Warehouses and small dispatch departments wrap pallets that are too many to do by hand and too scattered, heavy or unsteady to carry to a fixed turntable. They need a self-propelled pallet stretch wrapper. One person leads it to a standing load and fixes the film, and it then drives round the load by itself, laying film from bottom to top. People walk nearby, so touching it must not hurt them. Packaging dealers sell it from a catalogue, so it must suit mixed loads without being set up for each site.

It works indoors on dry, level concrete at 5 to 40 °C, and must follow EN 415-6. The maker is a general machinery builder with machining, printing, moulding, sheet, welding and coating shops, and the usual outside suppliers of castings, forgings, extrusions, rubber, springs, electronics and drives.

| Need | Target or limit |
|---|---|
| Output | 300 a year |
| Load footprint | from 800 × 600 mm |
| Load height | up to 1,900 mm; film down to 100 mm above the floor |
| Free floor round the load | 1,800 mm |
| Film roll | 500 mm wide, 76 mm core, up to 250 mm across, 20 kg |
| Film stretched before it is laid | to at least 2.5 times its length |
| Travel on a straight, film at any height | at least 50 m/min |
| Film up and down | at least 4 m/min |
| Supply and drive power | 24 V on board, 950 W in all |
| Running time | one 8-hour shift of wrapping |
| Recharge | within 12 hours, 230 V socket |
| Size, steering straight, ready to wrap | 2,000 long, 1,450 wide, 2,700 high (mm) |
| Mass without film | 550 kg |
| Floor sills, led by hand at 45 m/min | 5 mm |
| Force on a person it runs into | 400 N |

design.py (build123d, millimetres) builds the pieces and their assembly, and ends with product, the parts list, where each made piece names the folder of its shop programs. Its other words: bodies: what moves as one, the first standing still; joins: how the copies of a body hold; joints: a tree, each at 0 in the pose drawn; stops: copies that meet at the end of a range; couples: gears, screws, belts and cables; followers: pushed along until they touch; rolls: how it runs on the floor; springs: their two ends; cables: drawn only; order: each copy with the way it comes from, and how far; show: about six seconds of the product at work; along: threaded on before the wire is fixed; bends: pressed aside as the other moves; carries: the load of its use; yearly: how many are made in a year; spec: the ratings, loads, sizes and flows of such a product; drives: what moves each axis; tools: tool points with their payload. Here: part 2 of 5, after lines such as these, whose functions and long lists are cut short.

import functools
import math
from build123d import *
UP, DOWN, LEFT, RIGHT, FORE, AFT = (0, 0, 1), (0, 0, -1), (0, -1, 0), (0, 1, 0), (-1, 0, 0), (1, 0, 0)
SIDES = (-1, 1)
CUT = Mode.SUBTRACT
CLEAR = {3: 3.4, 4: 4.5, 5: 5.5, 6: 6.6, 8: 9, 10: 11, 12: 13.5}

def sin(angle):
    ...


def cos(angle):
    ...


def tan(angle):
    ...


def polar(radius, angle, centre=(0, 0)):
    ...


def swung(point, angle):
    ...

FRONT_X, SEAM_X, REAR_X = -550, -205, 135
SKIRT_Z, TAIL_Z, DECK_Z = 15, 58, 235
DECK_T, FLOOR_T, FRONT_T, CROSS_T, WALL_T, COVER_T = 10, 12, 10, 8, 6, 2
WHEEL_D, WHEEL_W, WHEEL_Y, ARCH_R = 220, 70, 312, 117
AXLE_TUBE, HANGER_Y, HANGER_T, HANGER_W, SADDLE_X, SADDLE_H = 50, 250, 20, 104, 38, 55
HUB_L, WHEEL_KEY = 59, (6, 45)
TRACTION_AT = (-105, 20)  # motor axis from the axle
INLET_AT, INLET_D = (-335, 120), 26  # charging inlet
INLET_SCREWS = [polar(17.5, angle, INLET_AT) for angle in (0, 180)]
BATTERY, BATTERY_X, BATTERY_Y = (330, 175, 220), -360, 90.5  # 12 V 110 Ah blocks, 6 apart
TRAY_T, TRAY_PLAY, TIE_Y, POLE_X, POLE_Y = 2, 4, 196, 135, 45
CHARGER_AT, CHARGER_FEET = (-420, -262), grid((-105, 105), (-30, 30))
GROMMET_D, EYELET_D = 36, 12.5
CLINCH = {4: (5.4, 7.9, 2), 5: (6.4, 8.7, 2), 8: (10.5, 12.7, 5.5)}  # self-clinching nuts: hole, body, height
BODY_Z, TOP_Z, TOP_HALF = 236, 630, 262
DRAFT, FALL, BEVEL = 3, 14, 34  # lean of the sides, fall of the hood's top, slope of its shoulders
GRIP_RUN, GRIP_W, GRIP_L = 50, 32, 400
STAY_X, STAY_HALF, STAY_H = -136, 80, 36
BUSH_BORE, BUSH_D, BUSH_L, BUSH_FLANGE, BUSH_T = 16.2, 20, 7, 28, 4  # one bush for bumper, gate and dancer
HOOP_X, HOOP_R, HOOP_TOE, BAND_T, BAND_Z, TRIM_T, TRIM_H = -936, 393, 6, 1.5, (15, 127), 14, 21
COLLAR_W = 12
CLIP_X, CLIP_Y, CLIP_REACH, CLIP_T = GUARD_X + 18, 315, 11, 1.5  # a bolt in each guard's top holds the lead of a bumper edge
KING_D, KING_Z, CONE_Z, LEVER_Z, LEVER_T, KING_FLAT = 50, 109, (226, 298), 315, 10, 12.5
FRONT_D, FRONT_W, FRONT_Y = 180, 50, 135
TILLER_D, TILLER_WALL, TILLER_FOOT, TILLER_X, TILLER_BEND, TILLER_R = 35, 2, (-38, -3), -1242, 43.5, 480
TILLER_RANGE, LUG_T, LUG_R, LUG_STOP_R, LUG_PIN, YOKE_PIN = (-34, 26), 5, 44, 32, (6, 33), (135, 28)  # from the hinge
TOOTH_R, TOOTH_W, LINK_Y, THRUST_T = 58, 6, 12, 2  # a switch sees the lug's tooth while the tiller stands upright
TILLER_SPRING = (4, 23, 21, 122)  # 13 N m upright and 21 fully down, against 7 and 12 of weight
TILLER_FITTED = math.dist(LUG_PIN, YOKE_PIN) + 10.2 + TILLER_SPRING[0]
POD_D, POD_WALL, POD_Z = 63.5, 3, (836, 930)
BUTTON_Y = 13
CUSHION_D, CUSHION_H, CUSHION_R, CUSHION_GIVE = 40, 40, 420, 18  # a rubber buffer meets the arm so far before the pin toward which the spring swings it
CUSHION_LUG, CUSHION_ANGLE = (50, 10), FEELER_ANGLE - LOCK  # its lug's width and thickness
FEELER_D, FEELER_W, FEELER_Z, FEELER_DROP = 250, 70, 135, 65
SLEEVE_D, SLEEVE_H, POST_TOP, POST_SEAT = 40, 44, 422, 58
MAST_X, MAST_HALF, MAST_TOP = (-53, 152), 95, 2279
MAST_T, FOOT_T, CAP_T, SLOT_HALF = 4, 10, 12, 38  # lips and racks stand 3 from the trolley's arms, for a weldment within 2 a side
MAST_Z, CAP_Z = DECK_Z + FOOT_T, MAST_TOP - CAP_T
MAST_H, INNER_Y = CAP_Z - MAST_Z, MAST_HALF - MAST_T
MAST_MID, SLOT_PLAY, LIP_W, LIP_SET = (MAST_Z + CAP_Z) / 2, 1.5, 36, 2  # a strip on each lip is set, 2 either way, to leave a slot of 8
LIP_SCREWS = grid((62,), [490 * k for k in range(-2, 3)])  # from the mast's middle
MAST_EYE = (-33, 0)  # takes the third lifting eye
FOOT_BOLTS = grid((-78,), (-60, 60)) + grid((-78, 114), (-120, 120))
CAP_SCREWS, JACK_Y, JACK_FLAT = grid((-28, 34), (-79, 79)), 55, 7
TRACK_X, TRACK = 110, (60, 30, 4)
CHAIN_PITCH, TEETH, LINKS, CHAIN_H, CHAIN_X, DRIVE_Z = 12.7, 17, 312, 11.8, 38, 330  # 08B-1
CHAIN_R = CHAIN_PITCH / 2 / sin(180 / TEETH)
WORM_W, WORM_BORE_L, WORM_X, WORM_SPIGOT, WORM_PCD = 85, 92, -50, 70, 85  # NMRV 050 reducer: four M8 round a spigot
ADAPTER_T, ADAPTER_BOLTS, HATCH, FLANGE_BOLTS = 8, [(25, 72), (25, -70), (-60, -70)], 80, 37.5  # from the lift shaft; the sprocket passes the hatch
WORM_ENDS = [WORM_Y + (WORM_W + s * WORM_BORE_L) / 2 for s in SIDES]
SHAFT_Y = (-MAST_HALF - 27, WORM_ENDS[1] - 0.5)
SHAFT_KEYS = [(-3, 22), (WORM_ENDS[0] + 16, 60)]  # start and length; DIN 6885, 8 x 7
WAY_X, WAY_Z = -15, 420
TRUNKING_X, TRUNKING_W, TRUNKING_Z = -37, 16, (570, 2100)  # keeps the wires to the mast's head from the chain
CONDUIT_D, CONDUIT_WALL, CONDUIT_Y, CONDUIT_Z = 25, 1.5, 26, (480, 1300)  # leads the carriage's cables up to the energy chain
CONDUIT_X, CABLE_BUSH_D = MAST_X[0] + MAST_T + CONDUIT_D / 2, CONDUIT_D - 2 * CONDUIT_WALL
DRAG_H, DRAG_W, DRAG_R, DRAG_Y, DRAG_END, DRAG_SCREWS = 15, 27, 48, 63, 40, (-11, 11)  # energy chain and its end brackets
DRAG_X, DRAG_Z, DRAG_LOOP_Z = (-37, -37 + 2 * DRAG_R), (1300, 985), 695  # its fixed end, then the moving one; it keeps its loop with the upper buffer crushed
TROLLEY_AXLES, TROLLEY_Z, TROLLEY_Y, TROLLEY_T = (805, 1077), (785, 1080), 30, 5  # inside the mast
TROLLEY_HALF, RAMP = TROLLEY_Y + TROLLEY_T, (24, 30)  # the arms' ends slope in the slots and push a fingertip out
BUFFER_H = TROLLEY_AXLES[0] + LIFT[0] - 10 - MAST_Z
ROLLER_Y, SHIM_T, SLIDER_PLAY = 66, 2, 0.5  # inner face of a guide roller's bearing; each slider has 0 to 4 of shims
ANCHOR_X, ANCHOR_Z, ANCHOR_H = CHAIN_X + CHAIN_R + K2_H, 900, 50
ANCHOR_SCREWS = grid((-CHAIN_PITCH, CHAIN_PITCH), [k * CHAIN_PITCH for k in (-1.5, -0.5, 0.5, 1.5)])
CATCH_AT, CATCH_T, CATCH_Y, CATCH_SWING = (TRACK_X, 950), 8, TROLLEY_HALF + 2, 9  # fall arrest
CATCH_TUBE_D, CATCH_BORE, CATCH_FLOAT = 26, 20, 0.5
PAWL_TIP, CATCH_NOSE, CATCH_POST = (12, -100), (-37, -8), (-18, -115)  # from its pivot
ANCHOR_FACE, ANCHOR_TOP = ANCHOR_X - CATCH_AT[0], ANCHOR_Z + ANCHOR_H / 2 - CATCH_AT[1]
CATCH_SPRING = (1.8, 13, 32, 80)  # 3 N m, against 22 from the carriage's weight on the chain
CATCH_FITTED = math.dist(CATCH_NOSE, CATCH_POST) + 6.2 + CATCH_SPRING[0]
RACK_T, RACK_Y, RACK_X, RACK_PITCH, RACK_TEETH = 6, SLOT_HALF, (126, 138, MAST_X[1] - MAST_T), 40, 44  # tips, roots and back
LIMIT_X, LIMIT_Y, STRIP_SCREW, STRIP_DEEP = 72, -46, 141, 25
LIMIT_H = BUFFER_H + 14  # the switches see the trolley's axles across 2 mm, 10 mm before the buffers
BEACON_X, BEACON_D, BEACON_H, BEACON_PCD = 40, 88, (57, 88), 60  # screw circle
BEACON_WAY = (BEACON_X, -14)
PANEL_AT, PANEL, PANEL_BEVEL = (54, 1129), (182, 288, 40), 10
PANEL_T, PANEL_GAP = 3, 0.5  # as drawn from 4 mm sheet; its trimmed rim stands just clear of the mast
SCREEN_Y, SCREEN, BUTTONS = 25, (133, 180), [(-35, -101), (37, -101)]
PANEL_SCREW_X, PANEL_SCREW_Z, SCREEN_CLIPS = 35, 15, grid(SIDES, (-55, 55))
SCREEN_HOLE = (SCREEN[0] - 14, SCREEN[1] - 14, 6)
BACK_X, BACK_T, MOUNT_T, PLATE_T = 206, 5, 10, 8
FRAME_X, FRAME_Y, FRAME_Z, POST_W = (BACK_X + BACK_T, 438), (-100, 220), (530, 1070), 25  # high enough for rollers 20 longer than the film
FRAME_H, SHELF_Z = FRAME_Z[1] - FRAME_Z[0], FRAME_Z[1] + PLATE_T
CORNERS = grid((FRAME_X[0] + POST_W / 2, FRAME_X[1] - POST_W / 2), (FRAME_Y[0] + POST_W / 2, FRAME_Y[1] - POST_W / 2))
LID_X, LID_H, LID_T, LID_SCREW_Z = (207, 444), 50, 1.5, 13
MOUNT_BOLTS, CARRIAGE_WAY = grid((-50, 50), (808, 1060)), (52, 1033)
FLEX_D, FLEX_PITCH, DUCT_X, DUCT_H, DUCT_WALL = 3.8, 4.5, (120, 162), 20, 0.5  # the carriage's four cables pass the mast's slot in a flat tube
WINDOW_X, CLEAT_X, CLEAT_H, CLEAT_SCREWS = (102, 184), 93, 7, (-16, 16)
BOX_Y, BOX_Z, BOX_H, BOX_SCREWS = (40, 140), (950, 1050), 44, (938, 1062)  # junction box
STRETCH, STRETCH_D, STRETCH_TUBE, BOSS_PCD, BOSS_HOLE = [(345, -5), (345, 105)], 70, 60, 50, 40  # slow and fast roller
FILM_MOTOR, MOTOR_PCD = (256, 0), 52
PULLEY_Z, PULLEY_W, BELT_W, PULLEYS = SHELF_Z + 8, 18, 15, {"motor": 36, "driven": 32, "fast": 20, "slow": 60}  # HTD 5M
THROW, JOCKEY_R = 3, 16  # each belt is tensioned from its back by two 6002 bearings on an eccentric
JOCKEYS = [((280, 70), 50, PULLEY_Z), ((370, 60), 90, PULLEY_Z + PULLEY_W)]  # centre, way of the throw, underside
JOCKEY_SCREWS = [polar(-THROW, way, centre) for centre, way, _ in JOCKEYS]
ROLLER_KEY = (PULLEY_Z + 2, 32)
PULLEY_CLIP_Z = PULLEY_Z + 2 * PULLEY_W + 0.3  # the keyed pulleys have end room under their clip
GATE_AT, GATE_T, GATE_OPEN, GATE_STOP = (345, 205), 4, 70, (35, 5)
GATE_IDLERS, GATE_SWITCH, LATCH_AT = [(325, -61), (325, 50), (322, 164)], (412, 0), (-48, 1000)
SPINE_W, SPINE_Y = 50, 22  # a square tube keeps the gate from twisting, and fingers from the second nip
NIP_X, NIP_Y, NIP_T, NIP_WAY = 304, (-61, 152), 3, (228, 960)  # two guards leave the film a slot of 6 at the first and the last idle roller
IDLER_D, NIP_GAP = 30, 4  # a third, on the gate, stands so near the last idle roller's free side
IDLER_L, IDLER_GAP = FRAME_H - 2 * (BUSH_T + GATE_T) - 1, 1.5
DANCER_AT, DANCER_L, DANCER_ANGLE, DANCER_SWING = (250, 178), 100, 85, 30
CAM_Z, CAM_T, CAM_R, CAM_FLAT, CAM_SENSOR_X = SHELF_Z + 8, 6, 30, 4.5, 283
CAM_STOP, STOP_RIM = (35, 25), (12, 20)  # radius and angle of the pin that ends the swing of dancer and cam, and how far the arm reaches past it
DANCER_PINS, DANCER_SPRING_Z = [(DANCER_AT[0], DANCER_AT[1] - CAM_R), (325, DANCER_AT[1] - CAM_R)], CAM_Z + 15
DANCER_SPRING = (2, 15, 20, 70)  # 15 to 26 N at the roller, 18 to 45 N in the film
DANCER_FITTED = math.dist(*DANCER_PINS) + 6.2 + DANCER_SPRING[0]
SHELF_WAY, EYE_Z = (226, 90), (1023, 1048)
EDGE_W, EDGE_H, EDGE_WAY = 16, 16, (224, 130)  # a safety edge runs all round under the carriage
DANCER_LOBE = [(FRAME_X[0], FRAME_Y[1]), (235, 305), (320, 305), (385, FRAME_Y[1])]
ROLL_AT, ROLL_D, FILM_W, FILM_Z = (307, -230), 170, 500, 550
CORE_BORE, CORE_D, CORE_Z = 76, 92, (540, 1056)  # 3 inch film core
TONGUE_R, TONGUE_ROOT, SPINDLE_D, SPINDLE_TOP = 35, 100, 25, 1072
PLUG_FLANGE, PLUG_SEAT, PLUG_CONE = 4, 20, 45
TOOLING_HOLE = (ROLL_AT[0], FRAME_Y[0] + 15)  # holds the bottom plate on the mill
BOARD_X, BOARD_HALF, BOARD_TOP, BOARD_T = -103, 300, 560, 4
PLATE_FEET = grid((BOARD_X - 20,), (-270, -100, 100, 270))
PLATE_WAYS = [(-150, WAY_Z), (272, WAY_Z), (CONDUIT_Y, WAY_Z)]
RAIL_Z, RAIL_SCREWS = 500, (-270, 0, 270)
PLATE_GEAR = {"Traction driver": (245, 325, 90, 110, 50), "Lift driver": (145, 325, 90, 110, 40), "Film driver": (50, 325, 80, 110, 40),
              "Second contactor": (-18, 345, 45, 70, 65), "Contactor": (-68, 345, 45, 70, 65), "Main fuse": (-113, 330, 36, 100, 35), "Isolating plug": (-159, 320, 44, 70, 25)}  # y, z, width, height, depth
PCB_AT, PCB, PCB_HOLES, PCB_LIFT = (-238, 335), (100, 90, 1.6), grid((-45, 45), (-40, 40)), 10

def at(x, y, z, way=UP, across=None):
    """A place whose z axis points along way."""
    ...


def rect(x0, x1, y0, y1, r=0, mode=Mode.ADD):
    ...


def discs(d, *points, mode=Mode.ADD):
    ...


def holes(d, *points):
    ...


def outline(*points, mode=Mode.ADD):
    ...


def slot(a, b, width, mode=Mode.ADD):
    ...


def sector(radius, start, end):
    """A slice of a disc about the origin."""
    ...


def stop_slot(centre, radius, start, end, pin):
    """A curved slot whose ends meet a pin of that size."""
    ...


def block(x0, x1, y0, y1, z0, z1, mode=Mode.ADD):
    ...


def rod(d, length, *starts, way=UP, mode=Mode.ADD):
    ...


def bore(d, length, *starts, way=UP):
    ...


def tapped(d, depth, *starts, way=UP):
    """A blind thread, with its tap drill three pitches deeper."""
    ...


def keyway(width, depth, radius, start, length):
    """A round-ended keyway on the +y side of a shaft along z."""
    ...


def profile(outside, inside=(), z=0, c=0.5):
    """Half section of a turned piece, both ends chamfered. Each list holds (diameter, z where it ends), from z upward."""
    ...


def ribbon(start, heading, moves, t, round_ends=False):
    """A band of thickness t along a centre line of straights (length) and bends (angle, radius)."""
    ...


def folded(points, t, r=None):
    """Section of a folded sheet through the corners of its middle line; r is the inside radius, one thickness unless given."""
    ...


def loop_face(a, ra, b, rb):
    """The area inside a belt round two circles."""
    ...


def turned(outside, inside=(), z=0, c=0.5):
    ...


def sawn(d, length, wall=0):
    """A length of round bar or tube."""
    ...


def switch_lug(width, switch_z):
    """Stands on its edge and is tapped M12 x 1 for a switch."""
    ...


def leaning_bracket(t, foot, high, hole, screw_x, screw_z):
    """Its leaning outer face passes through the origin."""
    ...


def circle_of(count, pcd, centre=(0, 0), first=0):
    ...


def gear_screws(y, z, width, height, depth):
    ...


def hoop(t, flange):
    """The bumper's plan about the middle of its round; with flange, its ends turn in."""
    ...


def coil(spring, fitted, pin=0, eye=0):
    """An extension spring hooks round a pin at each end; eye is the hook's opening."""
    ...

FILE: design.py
def make_tiller_lug():
    """About the hinge. One curved slot sets the tiller's range; the other lets it fold back off the spring's pin, so that it yields to whoever it meets."""
    tip, pin = polar(75, 90 + TILLER_BEND, TILLER_FOOT), math.degrees(math.atan2(LUG_PIN[1], LUG_PIN[0]))
    with BuildPart() as lug:
        with BuildSketch():
            outline(polar(13, TILLER_BEND, tip), polar(-13, TILLER_BEND, tip), (-52, -8), (-39, -58), (-30, -58), (-18, -24), (0, -20), polar(LUG_R, -60), (0, 0), (0, LUG_R), (-16, LUG_R), (-44, 30))
            sector(LUG_R, -60, 90)
            rect(0, TOOTH_R + 6, -TOOTH_W / 2, TOOTH_W / 2)
            holes(20.3, (0, 0))
            stop_slot((0, 0), math.hypot(*LUG_PIN), pin, pin + TILLER_RANGE[1] - TILLER_RANGE[0] + 1, 10)
            stop_slot((0, 0), LUG_STOP_R, -TILLER_RANGE[1], -TILLER_RANGE[0], 10)
        extrude(amount=LUG_T)
    return lug.part


def make_tiller_link():
    """About the hinge. A pair carries the spring's pin, lifts the tiller and stops when it stands upright."""
    with BuildPart() as link:
        with BuildSketch():
            sector(LUG_R, -45, 100)
            discs(34, (0, 0))
            holes(20.3, (0, 0))
            holes(9.97, LUG_PIN)
            stop_slot((0, 0), LUG_STOP_R, -TILLER_RANGE[1], 0, 10)
        extrude(amount=LUG_T)
    return link.part


def make_tiller_boss():
    """Clamped between the cheeks; lugs and links turn on it."""
    return turned([(20, KING_D)], [(12.1, KING_D)])


def make_tiller_spring():
    return coil(TILLER_SPRING, TILLER_FITTED, 10)


def make_pod():
    with BuildPart() as pod:
        rod(POD_D, POD_Z[1] - POD_Z[0])
        bore(POD_D - 2 * POD_WALL, POD_Z[1] - POD_Z[0])
        bore(CLEAR[4], POD_D, (0, 0, POD_Z[1] - POD_Z[0] - 6), way=FORE)
    return pod.part


def make_pod_floor():
    with BuildPart() as floor:
        with BuildSketch():
            Circle(POD_D / 2)
            holes(TILLER_D + 0.3, (0, 0))
        extrude(amount=4)
    return floor.part


def make_pod_cap():
    """The buttons screw into M16 x 1 threads."""
    spigot = POD_D - 2 * POD_WALL - 0.3
    with BuildPart() as cap:
        revolve(profile([(spigot, 0), (POD_D, 5)], z=-12, c=1), Axis.Z)
        bore(16, 17, *((0, s * BUTTON_Y, -12) for s in SIDES))
        tapped(4, 9, (-spigot / 2, 0, -6), way=AFT)
    return cap.part


# ================================================================ mast and lift
def mast_half(side):
    """z as on the machine."""
    t = MAST_T
    x0, x1, y = MAST_X[0] + t / 2, MAST_X[1] - t / 2, side * (MAST_HALF - t / 2)
    with BuildPart() as half:
        extrude(Pos(0, 0, MAST_Z) * folded([(x0, 0), (x0, y), (x1, y), (x1, side * SLOT_HALF)], t), MAST_H, dir=UP)
        bore(4, t, (MAST_X[0], side * 55, TOP_Z + STAY_H - 14), way=AFT)
        bore(4, t, *((MAST_X[1], side * u, MAST_MID + z) for u, z in LIP_SCREWS), way=FORE)
        with BuildSketch(Plane.XZ.offset(-y)):
            if side < 0:
                discs(40, (CHAIN_X, DRIVE_Z))
                discs(GROMMET_D, (WAY_X, WAY_Z))
                discs(CLINCH[8][0], *((CHAIN_X, DRIVE_Z + s * FLANGE_BOLTS) for s in SIDES))
                rect(-10, 66, PANEL_AT[1] - 118, PANEL_AT[1], 12)  # the panel's wires
            else:
                rect(CHAIN_X - HATCH / 2, CHAIN_X + HATCH / 2, DRIVE_Z - HATCH / 2, DRIVE_Z + HATCH / 2, 4)
                discs(CLINCH[8][0], *((CHAIN_X + x, DRIVE_Z + z) for x, z in ADAPTER_BOLTS))
                discs(CLEAR[4], *((DRAG_X[0], DRAG_Z[0] + z) for z in DRAG_SCREWS))
        extrude(amount=t / 2, both=True, mode=CUT)
        if side > 0:
            bore(GROMMET_D, t, (MAST_X[0], CONDUIT_Y, WAY_Z), way=AFT)
    return half.part


def make_left_mast():
    return mast_half(-1)


def make_right_mast():
    return mast_half(1)


def make_track():
    w, h, t = TRACK
    with BuildPart() as track:
        with BuildSketch():
            rect(-w / 2, w / 2, 0, h)
            rect(t - w / 2, w / 2 - t, t, h, mode=CUT)
        extrude(amount=MAST_H)
    return track.part


def make_rack():
    """The catch's pawl lands on these teeth."""
    tip, root, back = RACK_X
    tooth = [(root, 0), (root, 16), (tip, RACK_PITCH - 5), (tip, RACK_PITCH)]
    with BuildPart() as rack:
        with BuildSketch():
            outline(*((x, z + k * RACK_PITCH) for k in range(RACK_TEETH) for x, z in tooth), (back, RACK_TEETH * RACK_PITCH), (back, 0))
        extrude(amount=RACK_T)
    return rack.part


def make_mast_foot():
    with BuildPart() as foot:
        with BuildSketch():
            rect(0, MAST_X[1], -MAST_HALF, MAST_HALF, 6)
            rect(-95, REAR_X - 6, -140, 140, 10)
            holes(CLEAR[10], *FOOT_BOLTS)
            holes(8, (TRACK_X, 0))
            holes(CLEAR[5], (STRIP_SCREW, 0))
        extrude(amount=FOOT_T)
    return foot.part


def make_cap_lug():
    with BuildPart() as lug:
        with BuildSketch():
            rect(-42, 48, 0, 24)
            holes(8, *((x, INNER_Y - y) for x, y in CAP_SCREWS if y > 0))
        extrude(amount=FOOT_T)
    return lug.part


def make_mast_cap():
    """To lift the machine, the hood comes off and a third eye takes the plug's place: 240 kg hang here, and 115 on each eye of the deck."""
    with BuildPart() as cap:
        with BuildSketch():
            rect(*MAST_X, -MAST_HALF, MAST_HALF, 2 * MAST_T)
            holes(CLEAR[8], *CAP_SCREWS, *((CHAIN_X, s * JACK_Y) for s in SIDES))
            holes(8, (TRACK_X, 0))
            holes(5, *circle_of(3, BEACON_PCD, (BEACON_X, 0), 60))
            holes(CLEAR[5], (STRIP_SCREW, 0))
            holes(EYELET_D, BEACON_WAY)
            holes(CLEAR[12], MAST_EYE)
        extrude(amount=CAP_T)
    return cap.part


def make_slot_cover():
    """A channel, so that a hand can't push it in to the chain."""
    t, x, half = COVER_T, STRIP_SCREW - MAST_X[1], TROLLEY_Y - SLOT_PLAY - COVER_T / 2
    with BuildPart() as strip:
        extrude(Plane.XZ * folded([(-22, t / 2), (-t / 2, t / 2), (-t / 2, MAST_H - t / 2), (-22, MAST_H - t / 2)], t), half - 3.5, both=True)
        extrude(Pos(0, 0, 4.5) * folded([(-STRIP_DEEP, -half), (-t / 2, -half), (-t / 2, half), (-STRIP_DEEP, half)], t), MAST_H - 9, dir=UP)
        bore(CLINCH[5][0], MAST_H, (x, 0, 0))
    return strip.part


def make_lip_strip():
    """About the mast's middle. It is set to the trolley's arm by a feeler gauge, and keeps fingers out of the slot."""
    edge, half = TROLLEY_HALF + SLOT_PLAY, MAST_H / 2 - 8
    with BuildPart() as strip:
        with BuildSketch():
            rect(edge, edge + LIP_W, -half, half, 2)
            with Locations(*LIP_SCREWS):
                SlotCenterToCenter(2 * LIP_SET, CLEAR[4], mode=CUT)
        extrude(amount=COVER_T)
    return strip.part


def make_conduit():
    return sawn(CONDUIT_D, CONDUIT_Z[1] - CONDUIT_Z[0], CONDUIT_WALL)


def make_limit_bracket():
    return switch_lug(24, LIMIT_H)


def make_worm_adapter():
    """About the lift shaft. Reducer, shaft and sprocket are built up on it and go into the mast as one."""
    with BuildPart() as plate:
        with BuildSketch():
            outline((-74, -83), (46, -83), (46, 85), (0, 85), (-46, 46), (-46, -30), (-74, -58))
            holes(WORM_SPIGOT + 0.3, (0, 0))
            holes(CLEAR[8], *ADAPTER_BOLTS, *circle_of(4, WORM_PCD, first=45))
        extrude(amount=ADAPTER_T)
    return plate.part


def make_lift_shaft():
    with BuildPart() as shaft:
        revolve(profile([(25, 25), (30, WORM_ENDS[0]), (24.98, SHAFT_Y[1])], z=SHAFT_Y[0], c=1), Axis.Z)
        tapped(8, 20, (0, 0, SHAFT_Y[1]), way=DOWN)
        for start, length in SHAFT_KEYS:
            keyway(8, 4, 12.5, start, length)
    return shaft.part


def make_idler_axle():
    """Hangs on two jacking screws, whose heads seat on its flats; lock nuts on top of the cap tension the chain."""
    end = JACK_Y + 10
    with BuildPart() as axle:
        revolve(profile([(16.98, -6), (17.01, 6), (22, JACK_Y - 14), (16.98, end)], z=-end), Axis.Z)
        for s in SIDES:
            block(-9, 9, JACK_FLAT, 9, s * (JACK_Y - 10), s * end, CUT)
        bore(8, 30, *((0, -15, s * JACK_Y) for s in SIDES), way=RIGHT)
    return axle.part


def make_idler_spacer():
    return sawn(22, JACK_Y - 8 - 6, 2)


def by_catch(offset):
    return CATCH_AT[0] + offset[0], CATCH_AT[1] + offset[1]


def make_trolley_arm():
    """z as on the machine. The chain anchor rocks in the notch, whose top and rear edges are its stops."""
    (low, top), end, ramp_x, lip_x = TROLLEY_Z, BACK_X - MOUNT_T, MAST_X[1] - RAMP[0], MAST_X[1] + COVER_T
    heel = swung((ANCHOR_FACE + CATCH_T, ANCHOR_TOP - ANCHOR_H - 5), CATCH_SWING)
    with BuildPart() as arm:
        with BuildSketch():
            outline((ANCHOR_X, low - RAMP[1]), (ramp_x, low - RAMP[1]), (lip_x, low), (end, low), (end, top), (lip_x, top), (ramp_x, top + RAMP[1]), (ANCHOR_X, top + RAMP[1]))
            rect(DRAG_X[1] - DRAG_H / 2, ANCHOR_X, DRAG_Z[1] - DRAG_END / 2, DRAG_Z[1] + DRAG_END / 2)
            holes(CLEAR[4], *((DRAG_X[1], DRAG_Z[1] + z) for z in DRAG_SCREWS))
            holes(20.3, *((TRACK_X, z) for z in TROLLEY_AXLES))
            holes(CATCH_TUBE_D + 0.3, CATCH_AT)
            rect(*WINDOW_X, *(CARRIAGE_WAY[1] + s * (DUCT_H + 0.2) / 2 for s in SIDES), 2.5, CUT)  # takes the cable duct
            holes(4, *((CLEAT_X, CARRIAGE_WAY[1] + z) for z in CLEAT_SCREWS))
            with Locations(CATCH_AT):
                outline((ANCHOR_FACE, ANCHOR_TOP), (heel[0] - (ANCHOR_TOP - heel[1]) * tan(CATCH_SWING), ANCHOR_TOP), heel, (ANCHOR_FACE, heel[1]), mode=CUT)
            holes(6, by_catch(CATCH_POST))
        extrude(amount=TROLLEY_T)
    return arm.part


def make_cable_duct():
    """Flush with both faces of the arm; it shuts the cables off from rack, lip and slot cover."""
    with BuildPart() as duct:
        with BuildSketch():
            RectangleRounded(TROLLEY_T, DUCT_H, 2 * DUCT_WALL)
            RectangleRounded(TROLLEY_T - 2 * DUCT_WALL, DUCT_H - 2 * DUCT_WALL, DUCT_WALL, mode=CUT)
        extrude(amount=DUCT_X[1] - DUCT_X[0])
    return duct.part


def make_trolley_axle():
    end = ROLLER_Y + 10
    with BuildPart() as axle:
        revolve(profile([(12, -ROLLER_Y), (17, 4 - ROLLER_Y), (20, ROLLER_Y - 4), (17, ROLLER_Y), (12, end - 0.1)], z=0.1 - end), Axis.Z)
        for s in SIDES:
            tapped(5, 14, (0, 0, s * (end - 0.1)), way=(0, 0, -s))
    return axle.part


def make_guide_roller():
    """Seat for a 6201 bearing, which stands on z = 0. Its lip on one side and the track's web on the other keep it from walking off."""
    return turned([(TRACK[0] - 2 * TRACK[2] - 0.8, 17)], [(31.9, 10), (26, 17)], z=-4, c=0.8)


def make_slider():
    """Holds the roller's bearing on, and bears sideways on the track's web. Its shims centre the arms on the slot cover, and leave its play where the coated mast is narrowest."""
    high = INNER_Y - TRACK[2] - ROLLER_Y - 10 - SHIM_T - SLIDER_PLAY
    return turned([(17, 1.5), (24, high)], [(CLEAR[5], 3.5), (10, high)])


def make_mount_plate():
    with BuildPart() as plate:
        with BuildSketch():
            rect(-74, 74, *TROLLEY_Z, 5)
            holes(8, *MOUNT_BOLTS)
            holes(CABLE_BUSH_D, CARRIAGE_WAY)
        extrude(amount=MOUNT_T)
    return plate.part


def make_chain_anchor():
    """Two attachment links of the chain are screwed to it; a catch cheek is welded to each end."""
    with BuildPart() as anchor:
        with BuildSketch():
            rect(-CATCH_Y, CATCH_Y, -ANCHOR_H / 2, ANCHOR_H / 2)
            holes(4, *ANCHOR_SCREWS)
        extrude(amount=CATCH_T)
    return anchor.part


def make_catch_cheek():
    """About its pivot. The chain's pull keeps the pawl 4 clear of the rack; when that pull is lost, the spring throws it in within one tooth."""
    x, z = PAWL_TIP
    with BuildPart() as cheek:
        with BuildSketch():
            outline((13, 0), (x - 10, z + 25), (x, z + 4), PAWL_TIP, (x - 22, z + 6), (ANCHOR_FACE, ANCHOR_TOP - ANCHOR_H), (ANCHOR_FACE, CATCH_NOSE[1]))
            add(loop_face((0, 0), 13, CATCH_NOSE, 8))
            holes(12.3, (0, 0))
            holes(6, CATCH_NOSE)
        extrude(amount=CATCH_T)
    return cheek.part


def make_catch_tube():
    length = 2 * (CATCH_Y - CATCH_FLOAT)
    return turned([(CATCH_TUBE_D, length)], [(CATCH_BORE, length)])


def make_catch_sleeve():
    """The pivot bolt clamps it between the cheeks. It turns in the catch tube, which is 1 shorter."""
    return turned([(CATCH_BORE - 0.2, 2 * CATCH_Y)], [(12.1, 2 * CATCH_Y)])


def make_catch_spring():
    return coil(CATCH_SPRING, CATCH_FITTED, 6, 11)


def panel_body(inset):
    """The panel's outer form, less inset."""
    w, h, deep = PANEL
    knee = deep - PANEL_BEVEL - inset / 2
    with BuildPart() as body:
        for z, less in ((0, inset), (knee, inset + knee * tan(DRAFT)), (deep - inset, PANEL_BEVEL + inset / 2)):
            with BuildSketch(Plane.XY.offset(z)):
                RectangleRounded(w - 2 * less, h - 2 * less, 7 - inset)
        loft(ruled=True)
        fillet([edge for edge in body.edges() if edge.bounding_box().min.Z > knee - 0.1 and edge.bounding_box().size.Z < 0.1], 5 - inset)
    return body.part


def make_panel_housing():
    outer, inner, (w, h, deep) = panel_body(0), panel_body(PANEL_T), PANEL
    with BuildPart() as housing:
        add(outer)
        add(inner, mode=CUT)
        block(-w, w, -h, h, 0, PANEL_GAP, CUT)
        with BuildSketch(Plane.XY.offset(deep)):
            with Locations((0, SCREEN_Y)):
                RectangleRounded(*SCREEN_HOLE)
            discs(22.5, *BUTTONS)
        extrude(amount=-PANEL_T, mode=CUT)
        for side in SIDES:
            bore(CLEAR[4], PANEL_T + 1, *((s * PANEL_SCREW_X, side * (h / 2 - PANEL_SCREW_Z * tan(DRAFT)), PANEL_SCREW_Z) for s in SIDES), way=(0, -side * cos(DRAFT), -sin(DRAFT)))
    return housing.part


def make_panel_bracket():
    return leaning_bracket(3, 18, 24, 4, PANEL_SCREW_X, PANEL_SCREW_Z - PANEL_T * sin(DRAFT) * cos(DRAFT))


# ================================================================ film carriage
def boss_screws(centre):
    return circle_of(3, BOSS_PCD, centre, 60)


def carriage_plan():
    """Covers frame and dancer, with a tongue for the roll. What of the roll overhangs the tongue only lifts off its plug."""
    with BuildSketch() as plan:
        rect(*FRAME_X, *FRAME_Y)
        outline(*DANCER_LOBE)
        add(loop_face(ROLL_AT, TONGUE_R, (ROLL_AT[0], FRAME_Y[0] + TONGUE_ROOT / 2), TONGUE_ROOT / 2))
    return plan.sketch.face()


def make_bottom_plate():
    plan = carriage_plan()
    with BuildPart() as plate:
        with BuildSketch():
            add(plan)
            holes(BOSS_HOLE, *STRETCH)
            holes(5, *(p for c in STRETCH for p in boss_screws(c)))
            holes(BUSH_D, DANCER_AT)
            holes(CLEAR[8], GATE_AT, TOOLING_HOLE)
            holes(SPINDLE_D + 0.3, ROLL_AT)
            holes(9.97, polar(*GATE_STOP, GATE_AT))
            holes(EYELET_D, EDGE_WAY)
        extrude(amount=PLATE_T)
    return plate.part


def make_top_plate():
    with BuildPart() as plate:
        with BuildSketch():
            rect(LID_X[0] + LID_T + 0.5, LID_X[1] - LID_T - 0.5, *FRAME_Y, 2)
            holes(BOSS_HOLE, *STRETCH)
            holes(5, *(p for c in STRETCH for p in boss_screws(c)), *JOCKEY_SCREWS)
            holes(BUSH_D, DANCER_AT)
            holes(CLEAR[8], GATE_AT, *CORNERS[:3])
            holes(8, CORNERS[3])
            holes(32.2, FILM_MOTOR)
            holes(CLEAR[5], *circle_of(4, MOTOR_PCD, FILM_MOTOR, 45))
            holes(9.97, polar(*CAM_STOP, DANCER_AT))
            holes(6, DANCER_PINS[1])
            holes(12, GATE_SWITCH)
            holes(EYELET_D, SHELF_WAY)
        extrude(amount=PLATE_T)
    return plate.part


def make_back_plate():
    with BuildPart() as plate:
        with BuildSketch():
            rect(*FRAME_Y, FRAME_Z[0] - PLATE_T, FRAME_Z[1])
            holes(CLEAR[8], *MOUNT_BOLTS)
            holes(CABLE_BUSH_D, CARRIAGE_WAY)
            holes(4, *((sum(BOX_Y) / 2, z) for z in BOX_SCREWS))
        extrude(amount=BACK_T)
    return plate.part


def frame_post(eye):
    with BuildPart() as post:
        block(-POST_W / 2, POST_W / 2, -POST_W / 2, POST_W / 2, 0, FRAME_H)
        tapped(8, 16, (0, 0, FRAME_H), way=DOWN)
        if eye:
            tapped(3, 8, *((0, POST_W / 2, z - FRAME_Z[0]) for z in EYE_Z), way=LEFT)
    return post.part


def make_frame_post():
    return frame_post(False)


def make_eye_post():
    return frame_post(True)


def make_hinge_post():
    with BuildPart() as post:
        revolve(profile([(16, FRAME_H)]), Axis.Z)
        tapped(8, 16)
        tapped(8, 16, (0, 0, FRAME_H), way=DOWN)
    return post.part


def make_nip_guard():
    with BuildPart() as guard:
        with BuildSketch():
            rect(FRAME_X[0], NIP_X, 0, FRAME_H - 2)
            holes(EYELET_D, (NIP_WAY[0], NIP_WAY[1] - FRAME_Z[0]))
        extrude(amount=NIP_T)
    return guard.part


def make_spindle():
    return turned([(SPINDLE_D, SPINDLE_TOP - (FRAME_Z[0] - PLATE_T))], c=2)


def make_brake_washer():
    """The roll's weight rides on it, so that the roll can't overrun."""
    high = CORE_Z[0] - PLUG_FLANGE - FRAME_Z[0]
    return turned([(95, high)], [(SPINDLE_D + 0.5, high)])


def make_core_plug():
    """Fits the 76 mm film core; the cone centres it from anywhere on the spindle."""
    seat, hole, top = (CORE_BORE - 0.3) / 2, (SPINDLE_D + 0.3) / 2, PLUG_SEAT + PLUG_CONE
    with BuildPart() as plug:
        spun((hole + 1, -PLUG_FLANGE), (CORE_D / 2 - 1, -PLUG_FLANGE), (CORE_D / 2, 1 - PLUG_FLANGE), (CORE_D / 2, 0), (seat, 0), (seat, PLUG_SEAT), (hole + 1, top), (hole, top), (hole, 1 - PLUG_FLANGE))
    return plug.part


def make_bearing_boss():
    """M7 seat for a 6002 bearing; the flange bears on z = 0."""
    with BuildPart() as boss:
        revolve(profile([(BOSS_HOLE - 0.05, 0), (62, 4)], [(31.99, 1), (25, 4)], z=-PLATE_T), Axis.Z)
        bore(CLEAR[5], 4, *((x, y, 0) for x, y in circle_of(3, BOSS_PCD, first=60)))
    return boss.part


def make_stretch_shaft():
    """z as on the machine; the groove takes a DIN 6799 clip. The lower bearing locates it, and the upper has room for the frame's tolerance."""
    clip = PULLEY_CLIP_Z
    with BuildPart() as shaft:
        revolve(profile([(15.01, FRAME_Z[0]), (20, FRAME_Z[1] - 0.8), (15.01, PULLEY_Z), (11.98, clip), (9, clip + 1.15), (11.98, clip + 3.2)], z=FRAME_Z[0] - 10), Axis.Z)
        keyway(4, 2.5, 6, *ROLLER_KEY)
    return shaft.part


def make_stretch_tube():
    return sawn(STRETCH_TUBE, FRAME_H - 8, 3)


def make_stretch_disc():
    with BuildPart() as disc:
        with BuildSketch():
            Circle(STRETCH_TUBE / 2 - 3.15)
            holes(20.3, (0, 0))
            holes(6, (0, 18.5))  # vent
        extrude(amount=5)
    return disc.part


def make_stretch_sleeve():
    return sawn(STRETCH_D, FRAME_H - 12, (STRETCH_D - STRETCH_TUBE - 0.1) / 2)


def eccentric(z):
    """Turned by a tommy bar and locked by its screw; the seat takes two 6002 bearings."""
    high = z - SHELF_Z
    with BuildPart() as post:
        revolve(profile([(19, high), (15.01, high + PULLEY_W)]), Axis.Z)
        bore(CLEAR[5], high + PULLEY_W, (-THROW, 0, 0))
        bore(4, 4.5, (0, 9.5, 4), way=LEFT)
    return post.part


def make_low_eccentric():
    return eccentric(JOCKEYS[0][2])


def make_high_eccentric():
    return eccentric(JOCKEYS[1][2])


def make_gate():
    """About its hinge. Three fingers on each flange carry idle rollers, which wrap the film 150 degrees round each stretch roller."""
    t, high = GATE_T, IDLER_L + 2 * GATE_T
    web, near = FRAME_X[1] - GATE_AT[0] - t / 2, FRAME_Y[0] + POST_W + 2 - GATE_AT[1]
    tips = [(x - GATE_AT[0], y - GATE_AT[1]) for x, y in GATE_IDLERS]
    b = tips[-1]
    with BuildPart() as gate:
        extrude(Plane.XZ.offset(-near) * folded([(-45, t / 2), (web, t / 2), (web, high - t / 2), (-45, high - t / 2)], t), 17 - near, dir=RIGHT)
        with BuildSketch():
            rect(52, 120, near, 17)
            for tip in tips:
                slot(tip, (60, tip[1]), 24)
            add(loop_face(b, 12, (0, 0), 17))
            outline(b, (60, b[1]), (60, 17), (0, 17), (0, 0))
            holes(BUSH_D, (0, 0))
            holes(CLEAR[5], *tips)
            stop_slot((0, 0), GATE_STOP[0], GATE_STOP[1] - GATE_OPEN, GATE_STOP[1], 10)
        extrude(amount=high, mode=Mode.INTERSECT)
        bore(19.2, t, (web - t / 2, LATCH_AT[0] - GATE_AT[1], LATCH_AT[1] - FRAME_Z[0] - BUSH_T), way=AFT)
    return gate.part


def make_gate_spine():
    with BuildPart() as spine:
        with BuildSketch():
            RectangleRounded(SPINE_W, SPINE_W, 3)
            RectangleRounded(SPINE_W - 4, SPINE_W - 4, 1, mode=CUT)
        extrude(amount=IDLER_L - 20)
    return spine.part


def make_gate_guard():
    """Shuts the way to the fast roller from the side where the film leaves, and swings away with the gate."""
    with BuildPart() as guard:
        with BuildSketch():
            rect(GATE_IDLERS[-1][0] + IDLER_D / 2 + NIP_GAP, FRAME_X[1] - GATE_T, 5, IDLER_L - 5)
        extrude(amount=NIP_T)
    return guard.part

def make_idler_tube():
    """Seats for two 6000 bearings."""
    length = IDLER_L - 2 * IDLER_GAP
    return turned([(IDLER_D, length)], [(25.98, 8), (24, length - 8), (25.98, length)], c=0.4)


def make_idler_rod():
    with BuildPart() as axle:
        revolve(profile([(10.01, IDLER_GAP + 8), (12, IDLER_L - IDLER_GAP - 8), (10.01, IDLER_L)]), Axis.Z)
        tapped(5, 10)
        tapped(5, 10, (0, 0, IDLER_L), way=DOWN)
    return axle.part


def make_dancer_shaft():
    """z as on the machine."""
    top = CAM_Z + CAM_T - 0.3
    with BuildPart() as shaft:
        revolve(profile([(16, CAM_Z), (12, top)], z=FRAME_Z[0] - PLATE_T), Axis.Z)
        block(-8, 8, CAM_FLAT, 8, CAM_Z, top, CUT)
        tapped(5, 12, (0, 0, top), way=DOWN)
    return shaft.part


def make_dancer_arm():
    """The top plate's pin runs in the upper arm's slot, so that neither the film's pull nor a snap back passes through the cam's flat."""
    pin = CAM_STOP[1] - DANCER_ANGLE
    with BuildPart() as arm:
        with BuildSketch():
            add(loop_face((0, 0), 15, (DANCER_L, 0), 11))
            sector(CAM_STOP[0] + STOP_RIM[0], pin - STOP_RIM[1], 0)
            stop_slot((0, 0), CAM_STOP[0], pin, pin + DANCER_SWING, 10)
            holes(16.2, (0, 0))
            holes(CLEAR[5], (DANCER_L, 0))
        extrude(amount=GATE_T)
    return arm.part


def make_dancer_cam():
    """Its rim runs 4 off centre before the analogue sensor."""
    with BuildPart() as cam:
        with BuildSketch():
            discs(2 * CAM_R, (0, 4))
            slot((0, 0), (0, -CAM_R), 18)
            holes(12.2, (0, 0))
            rect(-6, 6, CAM_FLAT + 0.1, 8)
            holes(6, (0, -CAM_R))
        extrude(amount=CAM_T)
    return cam.part


def make_dancer_spring():
    return coil(DANCER_SPRING, DANCER_FITTED, 6, 12)


def make_sensor_lug():
    return switch_lug(30, CAM_Z + CAM_T / 2 + 1 - SHELF_Z)


def make_lid():
    t, long, wide = LID_T, (LID_X[1] - LID_X[0] - LID_T) / 2, (FRAME_Y[1] - FRAME_Y[0] + LID_T) / 2
    with BuildPart() as lid:
        extrude(Plane.YZ * folded([(-wide, 0), (-wide, LID_H - t / 2), (wide, LID_H - t / 2), (wide, 0)], t), long - 2.5, both=True)
        extrude(Plane.XZ * folded([(-long, 0), (-long, LID_H - t / 2), (long, LID_H - t / 2), (long, 0)], t), wide - 2.5, both=True)
        bore(CLEAR[4], 2 * wide + t, *((x - sum(LID_X) / 2, -wide - t / 2, LID_SCREW_Z) for x, _ in CORNERS[::2]), way=RIGHT)
    return lid.part


def make_lid_clip():
    with BuildPart() as clip:
        extrude(Plane.YZ * folded([(-11, 1), (POST_W / 2 - 1, 1), (POST_W / 2 - 1, LID_SCREW_Z + 8)], 2), 11, both=True)
        bore(8.5, 2, (0, 0, 0))
        bore(CLINCH[4][0], POST_W, (0, 0, LID_SCREW_Z), way=RIGHT)
    return clip.part


# ================================================================ control plate
def make_control_plate():
    """y and z as on the machine; the gear stands on the face x = 0."""
    t, face = BOARD_T, lambda points: [(0, y, z) for y, z in points]
    with BuildPart() as plate:
        extrude(Plane.XZ * folded([(-32, DECK_Z + t / 2), (t / 2, DECK_Z + t / 2), (t / 2, BOARD_TOP - t / 2), (28, BOARD_TOP - t / 2)], t), BOARD_HALF, both=True)
        bore(CLEAR[6], t, *((x - BOARD_X, y, DECK_Z) for x, y in PLATE_FEET))
        bore(GROMMET_D, t, *face(PLATE_WAYS), way=AFT)
        bore(4, t, *face((y, RAIL_Z) for y in RAIL_SCREWS), *face(p for g in PLATE_GEAR.values() for p in gear_screws(*g)), way=AFT)
        bore(4.2, t, *face((PCB_AT[0] + y, PCB_AT[1] + z) for y, z in PCB_HOLES), way=AFT)
    return plate.part


def make_interface_board():
    with BuildPart() as board:
        with BuildSketch():
            Rectangle(*PCB[:2])
            holes(3.2, *PCB_HOLES)
        extrude(amount=PCB[2])
    return board.part


# ================================================================ standard parts
CAP_HEAD = {3: 5.5, 4: 7, 5: 8.5, 6: 10, 8: 13, 10: 16}
BUTTON_HEAD = {3: (5.7, 1.65), 4: (7.6, 2.2), 5: (9.5, 2.75), 6: (10.5, 3.3), 8: (14, 4.4)}
HEXAGON = {3: (5.5, 2, 2.4, 4), 6: (10, 4, 5.2, 7), 8: (13, 5.3, 6.8, 9.2), 10: (16, 6.4, 8.4, 11.4), 12: (18, 7.5, 10.8, 14.4), 24: (36, 15, 21.5, 28.7)}  # across flats; head, nut and lock nut heights
BEARINGS = {6000: (10, 26, 8), 6002: (15, 32, 9), 6004: (20, 42, 12), 6201: (12, 32, 10), 6203: (17, 40, 12)}


def hexagon(flats, z0, z1, mode=Mode.ADD):
    extrude(Face(Wire.make_polygon([(*p, z0) for p in circle_of(6, flats / cos(30))])), z1 - z0, dir=UP, mode=mode)


def spun(*points, mode=Mode.ADD):
    revolve(Face(Wire.make_polygon([(r, 0, z) for r, z in points])), Axis.Z, mode=mode)


@functools.cache
def cap_screw(d, length):
    with BuildPart() as screw:
        revolve(profile([(d, 0), (CAP_HEAD[d], d)], z=-length, c=0.1 * d), Axis.Z)
        hexagon(0.8 * d, 0.45 * d, d, CUT)
    return screw.part


@functools.cache
def button_screw(d, length):
    head, high = BUTTON_HEAD[d]
    with BuildPart() as screw:
        with BuildSketch(Plane.XZ):
            with BuildLine():
                Polyline((0.42 * d, high), (0, high), (0, -length), (0.4 * d, -length), (d / 2, 0.1 * d - length), (d / 2, 0), (head / 2, 0), (head / 2, 0.15 * high))
                RadiusArc((head / 2, 0.15 * high), (0.42 * d, high), -0.55 * head)
            make_face()
        revolve(axis=Axis.Z)
        hexagon(0.62 * d, 0.35 * high, high, CUT)
    return screw.part


@functools.cache
def hex_bolt(d, length):
    with BuildPart() as bolt:
        revolve(profile([(d, 0.6)], z=-length, c=0.6), Axis.Z)
        hexagon(HEXAGON[d][0], 0, HEXAGON[d][1])
    return bolt.part


@functools.cache
def nut(d, thin=False, locking=False):
    flats, _, high, total = HEXAGON[d]
    with BuildPart() as part:
        hexagon(flats, 0, d / 2 if thin else high)
        if locking:
            rod(0.85 * flats, total)
        bore(d, total)
    return part.part


def set_screw(d, length):
    with BuildPart() as screw:
        revolve(profile([(d, 0)], z=-length, c=0.1 * d), Axis.Z)
        hexagon(d / 2, -0.4 * d, 0, CUT)
    return screw.part


def ring(inside, outside, high, z=0):
    return turned([(outside, z + high)], [(inside, z + high)], z=z, c=0)


def inner_ring(number):
    d, outside, wide = BEARINGS[number]
    return ring(d, d + 0.32 * (outside - d), wide)


def outer_ring(number):
    d, outside, wide = BEARINGS[number]
    return ring(d + 0.32 * (outside - d) + 0.6, outside, wide)


def key(width, high, radius, depth, length):
    """DIN 6885 A, as it lies in a keyway that starts at z = 0."""
    with BuildPart() as part:
        extrude(Plane((0, radius - depth, length / 2), x_dir=UP, z_dir=RIGHT) * ribbon((width / 2 - length / 2, 0), 0, [length - width], width, round_ends=True), high, dir=RIGHT)
    return part.part


def make_lifting_eye():
    """DIN 580 M12."""
    with BuildPart() as eye:
        with Locations(at(0, 0, 26, AFT)):
            Torus(21, 6)
        bore(30, 2, way=DOWN)
        revolve(profile([(12, 0), (30, 8)], z=-20.5, c=1), Axis.Z)
    return eye.part


def make_weld_nut():
    """DIN 929 M12."""
    with BuildPart() as part:
        hexagon(19, 0, 10)
        bore(12, 10)
    return part.part


def make_e_clip():
    with BuildPart() as clip:
        with BuildSketch():
            Circle(9.25)
            holes(9, (0, 0))
            rect(0, 10, -3.8, 3.8, mode=CUT)
        extrude(amount=1.1)
    return clip.part


# ================================================================ bought units
def make_transaxle():
    """Differential axle along y, with motor, brake and two encoders."""
    x, z = TRACTION_AT
    with BuildPart() as axle:
        rod(AXLE_TUBE, 600, (0, -300, 0), way=RIGHT)
        extrude(Plane.XZ * loop_face((0, 0), 72, TRACTION_AT, 54), 45, both=True)
        rod(96, 150, (0, -75, 0), way=RIGHT)
        rod(100, 175, (x, 45, z), way=RIGHT)
        rod(84, 45, (x, 220, z), way=RIGHT)
        block(x - 5, x + 5, 245, 253, z - 75, z)  # brake release
        block(x - 10, x + 10, 231, 243, z - 62, z - 38)  # freewheel switch, closed only while the lever is home
        rod(4, 2, (x, 243, z - 54), way=RIGHT)
        rod(58, 36, (x, -45, z), way=LEFT)  # safety encoder, on the pinion's free end
        for s in SIDES:
            bore(25.1, 80, (0, s * 300, 0), way=(0, -s, 0))
    return axle.part


def make_release_handle():
    """Pulled and turned, it holds the brake off by its Bowden cable; the freewheel switch then bars all drives."""
    with BuildPart() as handle:
        revolve(profile([(10, -20), (12, 0), (20, 4), (8, 16)], z=-32), Axis.Z)
        rod(12, 60, (-30, 0, 18), way=AFT)
    return handle.part


def make_half_shaft():
    """z = 0 at the wheel's shoulder."""
    with BuildPart() as shaft:
        revolve(profile([(25, 0), (19.98, HUB_L - 0.5)], z=220.1 - WHEEL_Y), Axis.Z)
        keyway(6, 3.5, 10, *WHEEL_KEY)
        bore(8, 20, (0, 0, HUB_L - 0.5), way=DOWN)
    return shaft.part


def make_drive_wheel():
    r, w = WHEEL_D / 2, WHEEL_W
    with BuildPart() as wheel:
        spun((24, 0), (30, 0), (32, 14), (86, 14), (88, 0), (r, 0), (r, w), (92, w), (91, w - 3), (88, w - 3), (86, w - 12), (32, w - 12), (30, w - 1), (24, w - 1))
        fillet([e for e in wheel.edges().filter_by(GeomType.CIRCLE) if e.radius > r - 1], 9)
        with PolarLocations(58, 8):
            Box(60, 3, w - 5, align=(Align.CENTER, Align.CENTER, Align.MIN))
    return wheel.part


def make_wheel_hub():
    with BuildPart() as hub:
        revolve(profile([(48, WHEEL_W)], [(20, HUB_L), (37, WHEEL_W)]), Axis.Z)
        block(-3, 3, 0, 12.8, 0, HUB_L, CUT)
    return hub.part


def make_front_wheel():
    r, w = FRONT_D / 2, FRONT_W / 2
    half = [(17, 10), (20.99, 10), (20.99, w), (30, w), (34, 8), (66, 8), (70, w), (r, w)]
    with BuildPart() as wheel:
        spun(*half, *((a, -z) for a, z in half[::-1]))
        fillet([e for e in wheel.edges().filter_by(GeomType.CIRCLE) if e.radius > r - 1], 7)
    return wheel.part


def make_feeler_rim():
    w = POST_SEAT / 2
    half = [(16, w - 12), (19.96, w - 12), (19.96, w), (28, w), (34, 20), (62, 20), (72, w + 2), (78, w + 2), (78, w - 1), (72, w - 3)]
    with BuildPart() as rim:
        spun(*half, *((a, -z) for a, z in half[::-1]))
    return rim.part


def make_feeler_tyre():
    r, w, bead = FEELER_D / 2, FEELER_W / 2, POST_SEAT / 2
    half = [(72, bead - 3), (78, bead - 1), (84, w), (r, w)]
    with BuildPart() as tyre:
        spun(*half, *((a, -z) for a, z in half[::-1]))
        fillet([e for e in tyre.edges().filter_by(GeomType.CIRCLE) if e.radius > r - 1], 20)
        for z in (-10, 0, 10):
            spun((r - 2.5, z - 1.2), (r + 1, z - 1.2), (r + 1, z + 1.2), (r - 2.5, z + 1.2), mode=CUT)
    return tyre.part


def make_cone():
    with BuildPart() as cone:
        spun((15, 0), (20, 0), (24.6, 3), (21.5, 17), (15, 17))
    return cone.part


def make_cup():
    with BuildPart() as cup:
        spun((24.42, 4), (27.5, 4), (27.5, 17), (21.54, 17))
    return cup.part


def make_nipple():
    with BuildPart() as nipple:
        spun((0, -6), (3, -6), (3, 0), (2, 4), (2, 6), (3.2, 8), (2.2, 11), (0, 11))
        hexagon(7, 0, 3)
    return nipple.part


def make_clamp_knob():
    with BuildPart() as knob:
        revolve(profile([(6, 3), (8, 16), (16, 22), (34, 42)]), Axis.Z)
        bore(11, 20, *((x, y, 22) for x, y in circle_of(6, 39)))
    return knob.part


def make_post_cap():
    with BuildPart() as cap:
        rod(25, 25, (0, 0, -22))
        fillet(cap.faces().sort_by(Axis.Z)[-1].edges(), 5)
        bore(19.4, 22, way=DOWN)
    return cap.part


def make_collar():
    with BuildPart() as collar:
        revolve(profile([(28, COLLAR_W)], [(16, COLLAR_W)]), Axis.Z)
        bore(6, 15, (0, 0, COLLAR_W / 2), way=RIGHT)
    return collar.part


def make_edge_trim():
    with BuildPart() as trim:
        extrude(hoop(TRIM_T, False), TRIM_H, dir=UP)
        chamfer([e for e in trim.edges().group_by(Axis.Z)[0] if e.length > 20], 2.5)
        extrude(Pos(0, 0, 3) * hoop(BAND_T, True), TRIM_H, dir=UP, mode=CUT)
    return trim.part


def make_proximity_switch():
    """M12 x 1 barrel; it senses at z = 0."""
    return turned([(10, -32), (12, 0)], z=-35)


def make_grommet():
    return turned([(GROMMET_D + 0.6, 0), (GROMMET_D + 7, 2)], [(GROMMET_D - 6, 2)], z=-11, c=0.8)


def make_eyelet():
    return turned([(EYELET_D + 0.3, 0), (EYELET_D + 5, 1.5)], [(8.5, 1.5)], z=-8)


def make_cable_bush():
    return turned([(CABLE_BUSH_D + 0.3, 0), (CONDUIT_D - 0.4, 1.5)], [(17, 1.5)], z=-8)


def p_clip(d, reach):
    with BuildPart() as clip:
        block(-6, reach, -6, 6, 0, CLIP_T)
        rod(d + 2 * CLIP_T, 12, (reach, -6, d / 2 + CLIP_T), way=RIGHT)
        bore(d, 12, (reach, -6, d / 2 + CLIP_T + 0.1), way=RIGHT)
        bore(CLEAR[6], CLIP_T)
    return clip.part


def make_cable_cleat():
    half = (3 * FLEX_PITCH + FLEX_D) / 2
    with BuildPart() as cleat:
        with BuildSketch():
            slot(*((0, y) for y in CLEAT_SCREWS), 12)
            holes(CLEAR[4], *((0, y) for y in CLEAT_SCREWS))
        extrude(amount=CLEAT_H)
        block(-6, 6, -half, half, 0, FLEX_D, CUT)
    return cleat.part


def make_drag_end():
    """End bracket of the energy chain, with a comb that grips the cables; screwed on by its face z = 0."""
    with BuildPart() as end:
        block(-DRAG_H / 2, DRAG_H / 2, -DRAG_END / 2, DRAG_END / 2, -(INNER_Y - DRAG_Y + DRAG_W / 2), 0)
        bore(4, 9, *((0, y, 0) for y in DRAG_SCREWS), way=DOWN)
    return end.part


def make_tube_bung():
    return turned([(TILLER_D - 2 * TILLER_WALL + 0.6, 0), (TILLER_D - 1, 3)], [(9, 3)], z=-12)


def clinch_nut(d, shank):
    hole, body, high = CLINCH[d]
    return turned([(hole + 0.04, 0), (body, high)], [(d, high)], z=-shank, c=0)


def make_earth_lug():
    with BuildPart() as lug:
        rod(10, 1)
        block(0, 10, -2, 2, 0, 1)
        rod(5, 9, (9, 0, 2.6), way=AFT)
        bore(5.3, 1)
    return lug.part


def make_safety_edge():
    rim = carriage_plan().outer_wire()
    outer, inner = (Face(rim.offset_2d(-inset, Kind.INTERSECTION)) for inset in (1, 1 + EDGE_W))
    with BuildPart() as edge:
        extrude(outer, EDGE_H, dir=DOWN)
        extrude(inner, EDGE_H, dir=DOWN, mode=CUT)
    return edge.part


def make_trunking():
    with BuildPart() as trunking:
        with BuildSketch():
            Rectangle(TRUNKING_W, TRUNKING_W)
            Rectangle(TRUNKING_W - 2.4, TRUNKING_W - 2.4, mode=CUT)
        extrude(amount=TRUNKING_Z[1] - TRUNKING_Z[0])
    return trunking.part


def make_buffer():
    return turned([(8, 0), (30, BUFFER_H)], z=-8, c=1)


def make_steering_buffer():
    return turned([(8, 0), (CUSHION_D, CUSHION_H)], z=-CUSHION_LUG[1], c=1)


def make_battery():
    long, wide, high = BATTERY
    with BuildPart() as battery:
        block(-long / 2, long / 2, -wide / 2, wide / 2, 0, high)
        fillet(battery.edges().filter_by(Axis.Z), 8)
        fillet(battery.faces().sort_by(Axis.Z)[0].edges(), 3)
        rod(18, 16, *((s * POLE_X, POLE_Y, high) for s in SIDES))
        rod(20, 3, *((x, -40, high) for x in (-135, -90, -45, 45, 90, 135)))
    return battery.part


def make_battery_liner():
    """Foam strips round and between the blocks, drawn as squeezed; they take up the cases' tolerance and swelling."""
    with BuildPart() as liner:
        with BuildSketch(Plane.XY.offset(6)):
            Rectangle(BATTERY[0] + 2 * TRAY_PLAY, 2 * (BATTERY_Y + TRAY_PLAY) + BATTERY[1])
            with Locations(*((0, s * BATTERY_Y) for s in SIDES)):
                Rectangle(*BATTERY[:2], mode=CUT)
        extrude(amount=30)
    return liner.part


def make_charger():
    with BuildPart() as charger:
        block(-115, 115, -42, 42, 0, 3)
        block(-95, 95, -42, 42, 0, 68)
        for y in range(-35, 36, 10):
            block(-95, 95, y - 2.5, y + 2.5, 58, 68, CUT)
        bore(CLEAR[5], 3, *((x, y, 0) for x, y in CHARGER_FEET))
    return charger.part


def make_inlet():
    with BuildPart() as inlet:
        revolve(profile([(INLET_D, 0), (43, 3)], z=-26), Axis.Z)
        bore(20, 16, (0, 0, 3), way=DOWN)
        rod(3, 13, *((x, y, -13) for x, y in circle_of(3, 10, first=90)))
        bore(CLEAR[3], 3, *((x - INLET_AT[0], z - INLET_AT[1], 0) for x, z in INLET_SCREWS))
    return inlet.part


def make_hood_grip():
    with BuildPart() as grip:
        with BuildSketch():
            RectangleRounded(GRIP_W + 8, GRIP_L + 8, 9)
        extrude(amount=1.5)
        with BuildSketch():
            RectangleRounded(GRIP_W, GRIP_L, 6)
        extrude(amount=-32)
        with BuildSketch(Plane.XY.offset(1.5)):
            RectangleRounded(GRIP_W - 4, GRIP_L - 4, 4)
        extrude(amount=-31.5, mode=CUT)
    return grip.part


def sprocket_rim():
    with BuildSketch() as teeth:
        Circle(CHAIN_R + 2.3)
        with PolarLocations(CHAIN_R, TEETH, 180):
            Circle(4.35, mode=CUT)
            Polygon((0, -4.35), (4, -6), (4, 6), (0, 4.35), align=None, mode=CUT)
    extrude(teeth.sketch, 3.6, both=True)


def make_drive_sprocket():
    with BuildPart() as sprocket:
        sprocket_rim()
        rod(52, 25)
        bore(25, 30, (0, 0, -5))
        block(-4, 4, 0, 15.8, -5, 25, CUT)
        bore(6, 30, (0, 0, 16), way=LEFT)
    return sprocket.part


def make_idler_sprocket():
    with BuildPart() as sprocket:
        sprocket_rim()
        rod(52, 12, (0, 0, -6))
        bore(39.98, 12, (0, 0, -6))
    return sprocket.part
